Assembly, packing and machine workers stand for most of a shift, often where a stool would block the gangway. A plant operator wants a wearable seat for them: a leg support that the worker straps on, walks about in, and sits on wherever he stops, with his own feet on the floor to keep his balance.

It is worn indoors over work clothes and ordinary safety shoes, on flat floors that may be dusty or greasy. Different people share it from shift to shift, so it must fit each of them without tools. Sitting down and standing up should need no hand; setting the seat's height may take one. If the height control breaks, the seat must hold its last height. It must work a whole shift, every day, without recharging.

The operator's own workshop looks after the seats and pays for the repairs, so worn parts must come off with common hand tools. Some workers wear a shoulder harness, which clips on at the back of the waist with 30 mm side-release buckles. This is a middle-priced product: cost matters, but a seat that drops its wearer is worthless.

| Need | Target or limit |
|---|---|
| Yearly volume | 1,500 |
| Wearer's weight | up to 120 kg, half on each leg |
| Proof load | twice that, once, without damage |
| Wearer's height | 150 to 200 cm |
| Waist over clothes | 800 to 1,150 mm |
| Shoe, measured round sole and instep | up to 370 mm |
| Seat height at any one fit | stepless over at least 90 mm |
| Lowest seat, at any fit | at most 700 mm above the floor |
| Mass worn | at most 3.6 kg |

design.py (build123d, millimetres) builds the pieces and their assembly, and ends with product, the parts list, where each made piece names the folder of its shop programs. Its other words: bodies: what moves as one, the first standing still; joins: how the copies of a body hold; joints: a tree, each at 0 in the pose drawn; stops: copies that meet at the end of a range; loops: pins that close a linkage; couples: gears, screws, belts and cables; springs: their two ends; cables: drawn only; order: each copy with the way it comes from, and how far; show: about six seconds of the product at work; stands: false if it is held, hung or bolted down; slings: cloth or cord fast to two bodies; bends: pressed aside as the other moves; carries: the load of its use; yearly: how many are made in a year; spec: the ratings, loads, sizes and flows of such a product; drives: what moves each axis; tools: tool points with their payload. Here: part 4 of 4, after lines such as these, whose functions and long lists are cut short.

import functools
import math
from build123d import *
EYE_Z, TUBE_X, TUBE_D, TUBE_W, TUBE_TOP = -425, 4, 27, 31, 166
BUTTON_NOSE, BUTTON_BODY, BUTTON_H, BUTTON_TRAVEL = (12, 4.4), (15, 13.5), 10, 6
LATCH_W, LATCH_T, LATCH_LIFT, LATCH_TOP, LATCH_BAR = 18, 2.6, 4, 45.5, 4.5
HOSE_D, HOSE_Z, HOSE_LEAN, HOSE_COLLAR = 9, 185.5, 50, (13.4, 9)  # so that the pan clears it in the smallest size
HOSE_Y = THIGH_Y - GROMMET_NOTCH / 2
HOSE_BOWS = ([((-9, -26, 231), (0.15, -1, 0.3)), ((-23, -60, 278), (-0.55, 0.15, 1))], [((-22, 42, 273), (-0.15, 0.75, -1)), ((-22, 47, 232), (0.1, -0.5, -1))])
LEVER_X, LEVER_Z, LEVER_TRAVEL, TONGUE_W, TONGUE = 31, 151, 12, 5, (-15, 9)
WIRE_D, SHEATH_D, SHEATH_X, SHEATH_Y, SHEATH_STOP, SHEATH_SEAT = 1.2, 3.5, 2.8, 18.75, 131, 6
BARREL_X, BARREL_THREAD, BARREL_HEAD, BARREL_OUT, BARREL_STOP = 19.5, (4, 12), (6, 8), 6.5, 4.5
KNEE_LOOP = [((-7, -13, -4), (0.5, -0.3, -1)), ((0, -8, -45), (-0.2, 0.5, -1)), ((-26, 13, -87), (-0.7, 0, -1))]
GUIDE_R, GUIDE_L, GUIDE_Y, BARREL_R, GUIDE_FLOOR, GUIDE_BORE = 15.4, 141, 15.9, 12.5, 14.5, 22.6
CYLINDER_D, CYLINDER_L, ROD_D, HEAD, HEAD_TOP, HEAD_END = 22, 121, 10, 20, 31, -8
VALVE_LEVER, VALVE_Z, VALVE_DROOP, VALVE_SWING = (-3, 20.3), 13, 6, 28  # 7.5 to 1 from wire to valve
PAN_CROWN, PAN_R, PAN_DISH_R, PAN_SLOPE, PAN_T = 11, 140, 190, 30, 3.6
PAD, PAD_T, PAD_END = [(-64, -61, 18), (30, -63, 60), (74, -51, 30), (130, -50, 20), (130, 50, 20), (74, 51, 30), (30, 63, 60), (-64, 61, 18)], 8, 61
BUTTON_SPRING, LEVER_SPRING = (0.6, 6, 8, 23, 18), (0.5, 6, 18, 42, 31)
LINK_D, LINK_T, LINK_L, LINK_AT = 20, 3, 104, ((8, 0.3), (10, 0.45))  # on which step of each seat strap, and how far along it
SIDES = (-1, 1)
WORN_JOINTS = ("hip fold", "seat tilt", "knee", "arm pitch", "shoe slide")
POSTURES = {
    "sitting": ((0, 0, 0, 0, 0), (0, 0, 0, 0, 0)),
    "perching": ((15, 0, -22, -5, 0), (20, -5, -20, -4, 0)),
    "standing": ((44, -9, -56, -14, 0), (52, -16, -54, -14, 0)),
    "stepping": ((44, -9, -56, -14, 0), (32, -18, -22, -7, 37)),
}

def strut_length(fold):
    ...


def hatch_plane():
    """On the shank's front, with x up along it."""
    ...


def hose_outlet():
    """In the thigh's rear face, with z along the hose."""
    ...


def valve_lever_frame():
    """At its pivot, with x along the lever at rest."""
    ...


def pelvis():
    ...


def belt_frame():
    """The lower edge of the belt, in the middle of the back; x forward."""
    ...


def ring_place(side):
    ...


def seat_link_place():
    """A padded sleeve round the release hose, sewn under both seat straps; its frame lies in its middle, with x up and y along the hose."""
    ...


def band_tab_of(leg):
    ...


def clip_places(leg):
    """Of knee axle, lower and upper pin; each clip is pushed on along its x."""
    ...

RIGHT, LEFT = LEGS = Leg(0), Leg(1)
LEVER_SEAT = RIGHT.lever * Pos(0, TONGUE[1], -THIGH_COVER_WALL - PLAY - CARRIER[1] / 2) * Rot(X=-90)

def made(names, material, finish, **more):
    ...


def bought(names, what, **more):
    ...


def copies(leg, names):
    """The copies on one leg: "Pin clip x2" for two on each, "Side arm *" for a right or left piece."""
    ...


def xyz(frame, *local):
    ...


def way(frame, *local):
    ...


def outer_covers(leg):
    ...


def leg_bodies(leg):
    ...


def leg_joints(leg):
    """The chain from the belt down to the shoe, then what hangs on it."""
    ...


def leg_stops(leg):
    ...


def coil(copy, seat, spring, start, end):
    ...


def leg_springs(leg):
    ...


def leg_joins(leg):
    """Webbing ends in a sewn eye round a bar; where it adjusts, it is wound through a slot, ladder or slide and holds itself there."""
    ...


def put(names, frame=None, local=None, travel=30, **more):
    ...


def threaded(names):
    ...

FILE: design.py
def leg_order(leg):
    """The sub-assemblies, then the leg."""
    c, tag, s = functools.partial(copies, leg), lambda name: f"{leg.name} {name}", leg.side
    up, down, front, back, left, right = (0, 0, 1), (0, 0, -1), (1, 0, 0), (-1, 0, 0), (0, 1, 0), (0, -1, 0)
    (shank_button, seat_button), (shank_spring, seat_spring) = c("Size button x2"), c("Button spring x2")
    bushes, (lower_clip, upper_clip), hatch = c("Knee bush x2"), c("Pin clip x2"), leg.shank * Location(hatch_plane())
    clipped = lambda name, place: {"put": [name], "path": [way(place, -9, 0, 0), way(place, 0, 0, 30)]}
    shank_screw, thigh_screw, (right_cover, left_cover) = c("Shank screw x4"), c("Thigh screw x4"), outer_covers(leg)
    # The spring is pressed back on its peg until its end drops into the cover's cup
    lever = [{"group": "sprung carrier", "steps": [put(["Wire carrier-1"]), put(["Lever spring-1"], leg.lever, left, 50)]},
             {"group": "lever cover", "steps": [put([right_cover]), put(["Height lever-1"], leg.lever, up), put(["@sprung carrier"], leg.lever, down),
                                                put(["Lever screw-1"], leg.lever, down), put(c("Sheath ferrule x2"), leg.lever, down)]}] if leg is RIGHT else []
    groups = {
        "lid": [put(c("Shoe stud")), put(c("Slider lid"), leg.slider, up)],
        # One gripper holds the spring back on the rod, against the runner
        "sprung runner": [put(c("Runner")), put(c("Arm nut"), leg.slider, up), put(c("Spring rod"), leg.slider, back, 60),
                          put(c("Slider spring"), leg.slider, back, 120)],
        "slider box": [put(c("Shoe slider")), put(["@" + tag("sprung runner")], leg.slider, up)],
        "side arm": [put(c("Side arm *")), put(c("Swivel collar"), leg.arm, up), put(c("Dowel pin"), leg.arm, (0, -s, 0), 50),
                     put(c("Grooved pin"), leg.arm, (0, -s, 0)),
                     put(["@" + tag("slider box")], leg.slider, up), put(c("Arm screw"), leg.slider, down), put(c("Runner screw"), leg.slider, up),
                     put(["@" + tag("lid")], leg.slider, up), put(c("Lid screw x4"), leg.slider, up)],
        "rubber foot": [put(c("Foot stud")), put(c("Foot"), leg.tube, down)],
        "ankle": [put(["@" + tag("rubber foot")]), put(["@" + tag("side arm")], leg.tube, up, 60), put(c("Thrust ring"), leg.tube, up, 45)],
        "lower leg": [put(c("Lower tube")), put(c("Foot nut"), leg.tube, left), put(["@" + tag("ankle")], leg.tube, down, 45),
                      put([shank_spring], leg.shank_button, up), put([shank_button], leg.shank_button, up)],
        "pan": [put(c("Seat pan")), put(c("Seat pad"), leg.pan, up), *threaded(c("Thigh band, Band hook")), put(c("Band tab"), band_tab_of(leg).place, down)],
        "saddle": [put(c("Seat carriage")), put(["@" + tag("pan")], leg.carriage, up, 40), put(c("Tilt pin"), leg.carriage, (0, -s, 0), 90),
                   put(c("Tilt washer"), leg.carriage, (0, s, 0), 60), put(c("Tilt screw"), leg.carriage, (0, s, 0), 60),
                   put([seat_spring], leg.seat_button, up), put([seat_button], leg.seat_button, up)],
        "barrel": [put(c("Barrel adjuster, Barrel ferrule")), put(c("Barrel nut"), leg.strut, down)],
        "gas spring": [put(c("Gas spring cylinder, Gas spring rod, Gas spring lever")), put(["@" + tag("barrel")], leg.strut, up)],
        "strut": [put(c("Guide tube")), put(c("Buffer"), leg.guide, down, GUIDE_L), put(c("Guide ring"), leg.guide, down, 40),
                  put(["@" + tag("gas spring")], leg.guide, down, GUIDE_L)],
        "thigh link": [put(c("Thigh frame")), put(bushes[:1], leg.thigh, right), put(bushes[1:], leg.thigh, left),
                       put(c("Insert x3"), leg.thigh, front), put(c("Seat rail"), leg.thigh, front),
                       put(c("Rail screw x3"), leg.thigh, front), put(["@" + tag("strut")], leg.thigh, back, 60), put(c("Upper pin"), leg.thigh, right, 60),
                       clipped(upper_clip, clip_places(leg)[2]), put(c("Hose grommet"), leg.thigh, left),
                       put(["@lever cover"] if lever else [right_cover], leg.thigh, right), put([left_cover], leg.thigh, left),
                       put(thigh_screw[:2], leg.thigh, right), put(thigh_screw[2:], leg.thigh, left)],
        "plate": [put(c("Shoe plate *")), put(c("Magnet"), leg.shoe, down)],
        "shoe fitting": [put(c("Latch housing")), put(c("Latch"), leg.shoe, up), put(c("Latch spring"), leg.shoe, up),
                         put(["@" + tag("plate")], leg.shoe, up), put(c("Plate screw x3"), leg.shoe, up),
                         *threaded(c("Pull tab, Girth strap, Girth hook, Heel strap, Heel hook"))],
        "frame": [put(c("Shank frame")), put(c("Stop pad"), leg.shank, up), put(["@" + tag("thigh link")], leg.shank, (-1, 0, 0.3), 120),
                  put(c("Knee axle"), leg.shank, right, 80), clipped(*c("Axle clip"), clip_places(leg)[0]),
                  put(c("Lower pin"), leg.shank, right, 60), clipped(lower_clip, clip_places(leg)[1]),
                  put(c("Shank cover right"), leg.shank, right), put(c("Shank cover left"), leg.shank, left),
                  put(shank_screw[:2], leg.shank, right), put(shank_screw[2:], leg.shank, left), put(c("Pocket cover"), leg.shank, back, 40),
                  put(c("Pocket screw x3"), leg.shank, back), put(c("Service lid"), hatch, up), put(c("Service screw x2"), hatch, up)],
        "frame on foot": [put(["@" + tag("lower leg")]), put(["@" + tag("frame")], leg.tube, up, TUBE_TOP,
                                                             aside={shank_button: way(leg.shank_button, 0, 0, -BUTTON_TRAVEL)}),
                          put(c("Shank stop screw"), leg.shank, front)],
        "frame with seat": [put(["@" + tag("saddle")]), put(["@" + tag("frame on foot")], leg.carriage, down, 100,
                                                            aside={seat_button: way(leg.seat_button, 0, 0, -BUTTON_TRAVEL)}),
                            put(c("Seat stop screw"), leg.thigh, (0, -s, 0))],
        "leg": [put(["@" + tag("shoe fitting")]), put(["@" + tag("frame with seat")], leg.shoe, down, 20,
                                                      aside=dict.fromkeys(c("Latch, Pull tab"), way(leg.shoe, 0, LATCH_LIFT, 0)))],
    }
    return lever + [{"group": tag(name), "steps": steps} for name, steps in groups.items()]


def belt_order():
    """Each buckle is laid on, then its straps are threaded and sewn."""
    behind = functools.partial(put, frame=belt_frame(), local=(-1, 0, 0))
    steps = [put(["Waist belt-1"]), *threaded(["Belt pad-1"]), behind(["Back panel-1"]), put(["Belt socket-1", "Belt plug-1"], belt_frame(), (1, 0, 0))]
    for leg in LEGS:
        steps += [put(copies(leg, "Strap ring, Triangle ring"), ring_place(leg.side), (0, 0, -1)), behind(copies(leg, "Hanger socket, Hanger plug"))]
        steps += [behind(copies(leg, "Adjuster")), behind([("Vest plug-1", "Vest socket-1")[leg.k]])]
        steps += threaded(copies(leg, "Ring anchor, Tension strap, Front strap, Tab hook, Grey tab, Hanger strap *, Vest strap"))
    return steps


def route(body, frame, *points):
    return [[body, xyz(frame, *at), way(frame, *Vector(along).normalized())] for at, along in points]


def release_cable(leg):
    """The wire, from its nipple in the carrier to the valve's lever; its sheath lacks the first and last point. The left one turns through
    the web and crosses in the hose. From the thigh's wire way to its ferrule each sheath lies free, and snakes in the shank's channel."""
    down, up, y = (0, 0, -1), (0, 0, 1), SHEATH_Y
    x, s, thigh = LEVER_X - leg.side * SHEATH_X, leg.side, f"{leg.name} thigh"
    points = route("lever", RIGHT.thigh, ((x, -y, LEVER_Z + TONGUE[0] + 3), down))
    points += route("right thigh", RIGHT.thigh, ((x, -y, SHEATH_STOP), down), ((x, -y, SHEATH_STOP - SHEATH_SEAT), down))
    if leg is LEFT:
        points += route("right thigh", RIGHT.thigh, ((x + 0.6, 0, 105), (0, 1, 0)), ((x + 0.6, y, 125), up), ((33, HOSE_Y + 1, 162), up)) + hose()
        points += route(thigh, leg.thigh, ((33, HOSE_Y + 1, 162), down), ((30, y, 128), down))
    points += route(thigh, leg.thigh, ((30, s * y, 100), (-0.1, 0, -1)), ((19, s * y, 66), (-0.45, 0, -1)), ((12.5, s * 10, 46), (-0.6, -s * 0.6, -1)))
    points += route(f"{leg.name} shank", leg.shank, *(((u, s * v, w), (du, s * dv, dw)) for (u, v, w), (du, dv, dw) in KNEE_LOOP))
    points += route(f"{leg.name} rod", leg.strut, *(((BARREL_X, 0, HEAD_TOP + BARREL_OUT + BARREL_STOP + z), down) for z in (SHEATH_SEAT, 0)))
    return points + route(f"{leg.name} valve lever", leg.strut * valve_lever_frame(), ((BARREL_X - VALVE_LEVER[0], 0, 1.6), down))


def hose():
    """From the right grommet under the pan and through the seat link, in which it slides, to the left grommet."""
    ends, depths = [((0, side * LINK_L / 2, 0), (0, 1, 0)) for side in SIDES], (-7, HOSE_COLLAR[1])
    points = route("right thigh", RIGHT.thigh * hose_outlet(), *(((0, 0, z), (0, 0, 1)) for z in depths))
    points += route("right seat", RIGHT.thigh, *HOSE_BOWS[0]) + route("right strap", seat_link_place(), *ends) + route("left seat", LEFT.thigh, *HOSE_BOWS[1])
    return points + route("left thigh", LEFT.thigh * hose_outlet(), *(((0, 0, z), (0, 0, -1)) for z in depths[::-1]))


def posture(name, seconds, stop="sitting", lever=False):
    move = {"height lever": LEVER_TRAVEL * lever}
    for leg in LEGS:
        move.update({f"{leg.name} {joint}": value for joint, value in zip(WORN_JOINTS, POSTURES[name][leg.k])})
        fold = leg.fold + POSTURES[stop][leg.k][WORN_JOINTS.index("knee")]
        move[f"{leg.name} seat height"] = math.floor(10 * (strut_length(fold) - strut_length(leg.fold))) / 10
    return {"move": move, "seconds": seconds}


BLACK, GREY, ORANGE, CLOTH = "#303135 plastic", "#55585e plastic", "#ff8c1a plastic", "#24252c fabric"
# The strut carries 2.25 kN with the rated wearer at the lowest seat and longest legs, and twice that in the proof test. The stock
# 10/22 spring holds only 2 kN, so this one is ordered with a rigid oil lock for 5 kN, and with a short-travel valve: 1 mm at
# its pin is 7.5 of the lever's 12, which leaves 4.5 for the wire's free play and the long left cable's lost motion.
GAS_SPRING = "lockable gas spring 10/22, stroke 55, 200 N, hydraulic brake holds 5 kN, valve opens at 1 mm and 50 N, cable release head, stop collar"
BARREL = "Bowden cable barrel adjuster M4 x 12 with a swivel ferrule, crimped on a 3.5 mm sheath"
BUCKLE = {"material": "pom", "finish": "black plastic"}
BODIES = {**leg_bodies(RIGHT), **leg_bodies(LEFT), "lever": ["Height lever-1", "Wire carrier-1", "Lever screw-1"],
          "belt": ["Waist belt-1", "Belt pad-1", "Back panel-1", "Belt socket-1", "Belt plug-1", "Vest plug-1", "Vest socket-1"]
          + [copy for leg in LEGS
             for copy in copies(leg, "Ring anchor, Strap ring, Tension strap, Grey tab, Tab hook, Triangle ring, Front strap, Hanger strap *, Adjuster, Vest strap")]}

product = {
    "name": "Wearable sitting exoskeleton",
    "yearly": 1500,
    "pieces": {
        **made("Shank frame, Pocket cover, Lower tube, Thigh frame, Guide tube, Seat carriage, Side arm right, Side arm left", "PA6-GF30", BLACK),
        **made("Shank cover right, Shank cover left, Thigh cover right, Thigh cover left, Lever cover, Service lid", "PA6-GF30", BLACK),
        **made("Seat pan, Latch housing, Latch, Shoe plate right, Shoe plate left", "PA6-GF30", BLACK),
        **made("Shoe slider, Slider lid", "PA6-GF30", GREY),
        **made("Guide ring, Runner, Wire carrier", "acetal (POM)", "black plastic"), **made("Swivel collar", "brass C360", "blackened"),
        **made("Size button", "PA6-GF30", ORANGE), **made("Height lever", "acetal (POM)", ORANGE),
        **made("Foot, Stop pad, Buffer, Hose grommet", "rubber", "black rubber"),
        **made("Seat pad, Belt pad", "foam", CLOTH),
        **made("Seat rail", "aluminium 6061-T6", "black anodised"),
        **made("Knee axle, Tilt pin, Spring rod", "stainless steel 303", "stainless steel"),
        **made("Lower pin, Upper pin", "alloy steel 42CrMo4", "blackened steel", folder="strut_pin"),
        **made("Foot stud", "free-cutting steel 11SMnPb30", "black galvanic coat"), **made("Shoe stud", "free-cutting steel 11SMnPb30", "zinc steel"),
        **made("Button spring, Lever spring, Slider spring, Latch spring", "stainless steel 304", "stainless steel"),
        **made("Waist belt, Back panel, Ring anchor, Tension strap, Front strap, Seat link, Thigh band, Girth strap, Heel strap", "fabric", CLOTH),
        **made("Seat strap right, Seat strap left, Hanger strap right, Hanger strap left, Vest strap", "fabric", CLOTH),
        **made("Band hook, Girth hook, Heel hook, Tab hook", "fabric", CLOTH),
        **made("Grey tab", "fabric", "#b4bfd4 fabric"),
        **made("Band tab, Pull tab", "fabric", "#ff6a22 fabric"),
        **bought("Gas spring cylinder", GAS_SPRING, material="steel, painted", finish="black paint", grams=135),
        **bought("Gas spring rod", GAS_SPRING, material="steel rod, zinc die-cast head", finish="zinc steel", grams=150,
                 threads=[{"male": False, "d": BARREL_THREAD[0], "pitch": 0.7, "from": [BARREL_X, 0, HEAD_TOP], "to": [BARREL_X, 0, HEAD_TOP - 4]}]),
        **bought("Sheath ferrule", "Bowden cable end ferrule with a retaining groove, crimped on a 3.5 mm sheath", material="brass", finish="nickel", grams=0.45),
        **bought("Barrel ferrule", BARREL, material="brass", finish="nickel", grams=0.45),
        **bought("Barrel adjuster", BARREL, material="brass", finish="nickel", grams=2.4,
                 threads=[{"male": True, "d": BARREL_THREAD[0], "pitch": 0.7, "from": [0, 0, 0], "to": [0, 0, -BARREL_THREAD[1]]}]),
        **bought("Gas spring lever", GAS_SPRING, material="zinc steel", finish="zinc steel", grams=6),
        **bought("Knee bush", "flanged plain bush 10 x 12 x 7, flange 18, plastic", material="filled pa6 with solid lubricant",
                 finish="dark grey plastic", grams=0.56),
        **bought("Thrust ring", "shim ring 12 x 18 x 1, steel, DIN 988", material="steel strip, cold rolled", finish="steel", grams=1.11),
        **bought("Axle clip", "DIN6799 8"), **bought("Pin clip", "DIN6799 6"), **bought("Barrel nut", "ISO4035 M4"),
        **bought("Shank screw, Pocket screw, Service screw, Thigh screw", "TAPPING 2.2x6.5", finish="blackened steel"),
        **bought("Lever screw, Lid screw, Runner screw, Plate screw", "TAPPING 2.2x8", finish="blackened steel"),
        **bought("Shank stop screw", "ISO7380 M3x8", finish="blackened steel"), **bought("Seat stop screw", "ISO7380 M4x6", finish="blackened steel"),
        **bought("Tilt washer", "large or penny washer ISO7093 M4, 12 x 1, zinc steel", material="mild steel", finish="blackened steel", grams=0.77),
        # Rail, tilt and seat stop screws go in with threadlocker
        **bought("Rail screw", "ISO10642 M4x10"), **bought("Insert", "INSERT M4x8"), **bought("Tilt screw", "ISO7380 M4x10"),
        **bought("Arm screw", "ISO7380 M4x20"), **bought("Arm nut", "ISO10511 M4"), **bought("Foot nut", "ISO7040 M8"),
        **bought("Magnet", "MAGNET 10x2"),
        **bought("Grooved pin", "half-length taper grooved pin ISO 8745 6 x 12", material="stainless steel", finish="stainless steel", grams=2.6),
        **bought("Dowel pin", "ISO2338 5x16"),
        **bought("Hanger socket, Hanger plug", "webbing buckle for 30 mm, side release", grams=4, **BUCKLE),
        **bought("Belt socket, Belt plug", "webbing buckle for 50 mm, side release, adjusts at both ends", grams=8, **BUCKLE),
        **bought("Vest plug", "plug of a webbing buckle for 30 mm", grams=3.8, **BUCKLE),
        **bought("Vest socket", "socket of a webbing buckle for 30 mm", grams=4.2, **BUCKLE),
        **bought("Adjuster", "three-bar webbing slide 30 mm", grams=3.4, **BUCKLE), **bought("Strap ring", "square strap loop 45 mm", grams=2.7, **BUCKLE),
        **bought("Triangle ring", "triangle strap ring 25 mm", grams=1.2, **BUCKLE),
    },
    "bodies": BODIES,
    "joins": leg_joins(RIGHT) + leg_joins(LEFT) + [["Back panel-1", "Waist belt-1", "sew"], ["Belt pad-1", "Waist belt-1", "sew"]],
    "joints": leg_joints(RIGHT) + leg_joints(LEFT)
    + [{"name": "height lever", "type": "slide", "on": "right thigh", "moves": "lever", "at": xyz(RIGHT.lever), "axis": way(RIGHT.lever, 0, 1, 0),
        "range": [0, LEVER_TRAVEL]}],
    "stops": leg_stops(RIGHT) + leg_stops(LEFT) + [{"joint": "height lever", "at": at,
                                                    "between": ["Height lever-1", "Lever cover-1"]} for at in (0, LEVER_TRAVEL)],
    "loops": [{"between": [f"{leg.name} guide", f"{leg.name} thigh"], "at": xyz(leg.guide), "axis": way(leg.guide, 0, 1, 0)} for leg in LEGS],
    "couples": [{"follows": f"{leg.name} valve", "drive": "height lever", "ratio": VALVE_SWING / LEVER_TRAVEL, "cable": True} for leg in LEGS],
    "springs": leg_springs(RIGHT) + leg_springs(LEFT) + [coil("Lever spring-1", LEVER_SEAT, LEVER_SPRING, "lever", "right thigh")],
    "slings": [["Seat link-1", "right strap", "left strap"]],
    "bends": [copies(leg, pair) for leg in LEGS for pair in ("Pull tab, Side arm *", "Pull tab, Shoe slider", "Pull tab, Slider lid", "Pull tab, Spring rod")],
    # No supply and no electrics: one lever pulls two Bowden cables, which open the valves of both gas springs
    "cables": [{"d": WIRE_D, "finish": "stainless steel", "through": release_cable(leg)} for leg in LEGS]
    + [{"d": SHEATH_D, "finish": "black plastic", "through": release_cable(leg)[1:-1]} for leg in LEGS]
    + [{"d": HOSE_D, "finish": "black rubber", "through": hose()}],
    "order": leg_order(RIGHT) + leg_order(LEFT) + [{"group": "harness", "steps": belt_order()}, put(["@right leg"]),
                                                   put(["@left leg"], pelvis(), (0, 1, 0), 200),
                                                   put(["@harness"], pelvis(), (0, 0, 1), 150),
                                                   *threaded(["Seat strap right-1", "Seat strap left-1"]), put(["Seat link-1"], pelvis(), (-1, 0, -1))],
    "show": [posture("sitting", 0.4, lever=True), posture("perching", 1, "perching", True), posture("perching", 0.5, "perching"),
             posture("standing", 1, "perching"),
             posture("stepping", 0.8, "perching"), posture("standing", 0.8, "perching"), posture("perching", 1, "perching"),
             posture("perching", 0.5, "perching")],
    "carries": [{"on": copies(leg, "Seat pad"), "newtons": 590} for leg in LEGS],
    "tools": [{"on": f"Seat pad-{leg.k + 1}", "at": xyz(leg.pan, 0, 0, PAN_CROWN + PAN_T + PAD_T), "payload_kg": 60} for leg in LEGS],
    "stands": False,
    "drives": [],  # passive: the wearer moves every axis
    "spec": {"grams": 3600},
}
